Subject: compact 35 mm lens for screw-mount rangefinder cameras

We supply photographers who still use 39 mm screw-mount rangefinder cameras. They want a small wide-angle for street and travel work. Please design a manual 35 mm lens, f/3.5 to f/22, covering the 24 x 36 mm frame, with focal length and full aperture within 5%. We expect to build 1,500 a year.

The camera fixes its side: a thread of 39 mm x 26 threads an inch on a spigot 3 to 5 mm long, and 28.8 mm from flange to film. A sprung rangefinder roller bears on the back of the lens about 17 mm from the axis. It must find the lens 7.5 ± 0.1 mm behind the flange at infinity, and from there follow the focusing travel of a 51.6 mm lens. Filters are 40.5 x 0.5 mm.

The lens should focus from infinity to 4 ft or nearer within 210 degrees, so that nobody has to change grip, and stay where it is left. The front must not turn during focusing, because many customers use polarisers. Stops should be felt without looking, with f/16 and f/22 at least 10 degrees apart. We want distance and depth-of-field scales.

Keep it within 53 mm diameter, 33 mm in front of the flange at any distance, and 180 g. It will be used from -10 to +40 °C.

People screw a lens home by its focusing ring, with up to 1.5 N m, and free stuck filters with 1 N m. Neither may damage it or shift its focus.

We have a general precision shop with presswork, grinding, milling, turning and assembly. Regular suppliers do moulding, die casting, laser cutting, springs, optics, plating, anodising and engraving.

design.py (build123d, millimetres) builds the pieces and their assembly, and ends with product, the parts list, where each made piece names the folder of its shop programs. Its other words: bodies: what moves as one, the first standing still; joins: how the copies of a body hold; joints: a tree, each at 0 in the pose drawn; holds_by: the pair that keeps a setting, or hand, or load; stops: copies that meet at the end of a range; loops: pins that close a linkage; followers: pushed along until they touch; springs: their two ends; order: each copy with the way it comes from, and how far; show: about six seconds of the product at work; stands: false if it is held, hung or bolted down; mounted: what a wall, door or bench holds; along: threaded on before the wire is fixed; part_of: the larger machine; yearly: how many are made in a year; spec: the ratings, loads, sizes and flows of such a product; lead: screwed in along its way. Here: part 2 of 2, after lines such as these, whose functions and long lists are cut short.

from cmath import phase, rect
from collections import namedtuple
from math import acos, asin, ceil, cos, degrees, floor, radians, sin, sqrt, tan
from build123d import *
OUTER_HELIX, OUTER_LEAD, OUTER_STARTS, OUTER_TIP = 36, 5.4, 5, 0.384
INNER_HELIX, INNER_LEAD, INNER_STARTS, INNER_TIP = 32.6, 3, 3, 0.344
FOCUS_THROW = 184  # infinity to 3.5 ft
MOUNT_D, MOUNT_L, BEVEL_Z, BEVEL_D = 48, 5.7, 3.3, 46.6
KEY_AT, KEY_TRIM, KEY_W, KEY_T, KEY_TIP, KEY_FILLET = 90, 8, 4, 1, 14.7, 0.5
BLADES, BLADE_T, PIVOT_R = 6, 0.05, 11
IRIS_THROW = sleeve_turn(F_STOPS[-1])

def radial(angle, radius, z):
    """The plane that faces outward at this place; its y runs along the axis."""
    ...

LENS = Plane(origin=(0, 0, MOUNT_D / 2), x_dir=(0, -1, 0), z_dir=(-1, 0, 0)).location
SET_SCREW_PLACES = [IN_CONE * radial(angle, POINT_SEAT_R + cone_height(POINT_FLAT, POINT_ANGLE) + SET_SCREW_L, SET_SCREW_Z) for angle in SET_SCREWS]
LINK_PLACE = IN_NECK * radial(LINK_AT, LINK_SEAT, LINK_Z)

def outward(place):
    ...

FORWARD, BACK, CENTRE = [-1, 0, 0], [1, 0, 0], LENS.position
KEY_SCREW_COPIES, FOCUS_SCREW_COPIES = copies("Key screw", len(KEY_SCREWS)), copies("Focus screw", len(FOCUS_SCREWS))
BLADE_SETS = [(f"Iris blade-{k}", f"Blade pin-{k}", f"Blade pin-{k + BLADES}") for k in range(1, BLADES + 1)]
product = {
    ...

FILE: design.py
    "order": [
        *[{"group": f"blade {k + 1}", "steps": [{"put": [blade]}, {"put": [pivot], "from": BACK, "travel": 3}, {"put": [driver], "from": FORWARD, "travel": 3}]}
          for k, (blade, pivot, driver) in enumerate(BLADE_SETS)],
        {"group": "front group", "steps": [{"put": ["Front cell-1"]}, *[{"put": [copy], "from": FORWARD, "travel": 22}
                                                                       for copy in ("Middle glass-1", "Spacer-1", "Front glass-1", "Front retainer-1")]]},
        {"group": "sleeve", "steps": [{"put": ["Aperture sleeve-1"]}, {"put": ["Click spring-1"], "from": BACK, "travel": 8},
                                      {"put": ["Click ball-1"], "from": BACK, "travel": 5}]},
        {"group": "optical unit", "steps": [
            {"put": ["Optical barrel-1"]},
            *[{"put": [f"@blade {k + 1}"], "from": FORWARD, "travel": 25} for k in range(BLADES)],
            *[{"put": [copy], "from": FORWARD, "travel": 25} for copy in ("Drive ring-1", "@front group", "@sleeve")],
            {"put": ["Link screw-1"], "from": outward(LINK_PLACE), "travel": 10},
            {"put": ["Scale cone-1"], "from": FORWARD, "travel": 15},
            *[{"put": [f"Set screw-{k + 1}"], "from": outward(place), "travel": 6} for k, place in enumerate(SET_SCREW_PLACES)],
            {"put": ["Front ring-1"], "from": FORWARD, "travel": 8},
            *[{"put": [copy], "from": BACK, "travel": 12} for copy in ("Rear doublet-1", "Rear retainer-1")]]},
        {"put": ["Mount body-1"]},
        {"put": ["Cam sleeve-1"], "from": FORWARD, "travel": 12, "lead": OUTER_LEAD, "at": CENTRE},
        {"put": ["Inner helicoid-1"], "from": FORWARD, "travel": 17, "lead": INNER_LEAD, "at": CENTRE},
        {"put": ["Guide key-1"], "from": outward(LENS * radial(KEY_AT, 0, 0)), "travel": 12},
        {"put": KEY_SCREW_COPIES, "from": FORWARD, "travel": 15},
        {"put": ["Focus ring-1"], "from": FORWARD, "travel": 15},
        {"put": FOCUS_SCREW_COPIES, "from": FORWARD, "travel": 10},
        *[{"put": [copy], "from": FORWARD, "travel": 25} for copy in ("Focus shim-1", "@optical unit")],
        *[{"put": [copy], "from": BACK, "travel": 10} for copy in ("Locating pin-1", "Lock ring-1")],
    ],
    "show": [{"move": {"aperture": IRIS_THROW}, "seconds": 1.2}, {"move": {"focus": FOCUS_THROW}, "seconds": 2},
             {"move": {"focus": 0}, "seconds": 1.6}, {"move": {"aperture": 0}, "seconds": 1.2}],
    "stands": False, "mounted": ["Mount body-1"], "part_of": "rangefinder camera",
    "spec": {"size": [34, MOUNT_D, MOUNT_D], "grams": 150, "mates": [["Front ring-1", "M40.5x0.5"]],
             # The lens is screwed home by its focus ring, and a filter is freed against the aperture stop.
             "loads": [{"joint": "focus", "newton_metres": 1.5}, {"joint": "aperture", "newton_metres": 1}]},
}
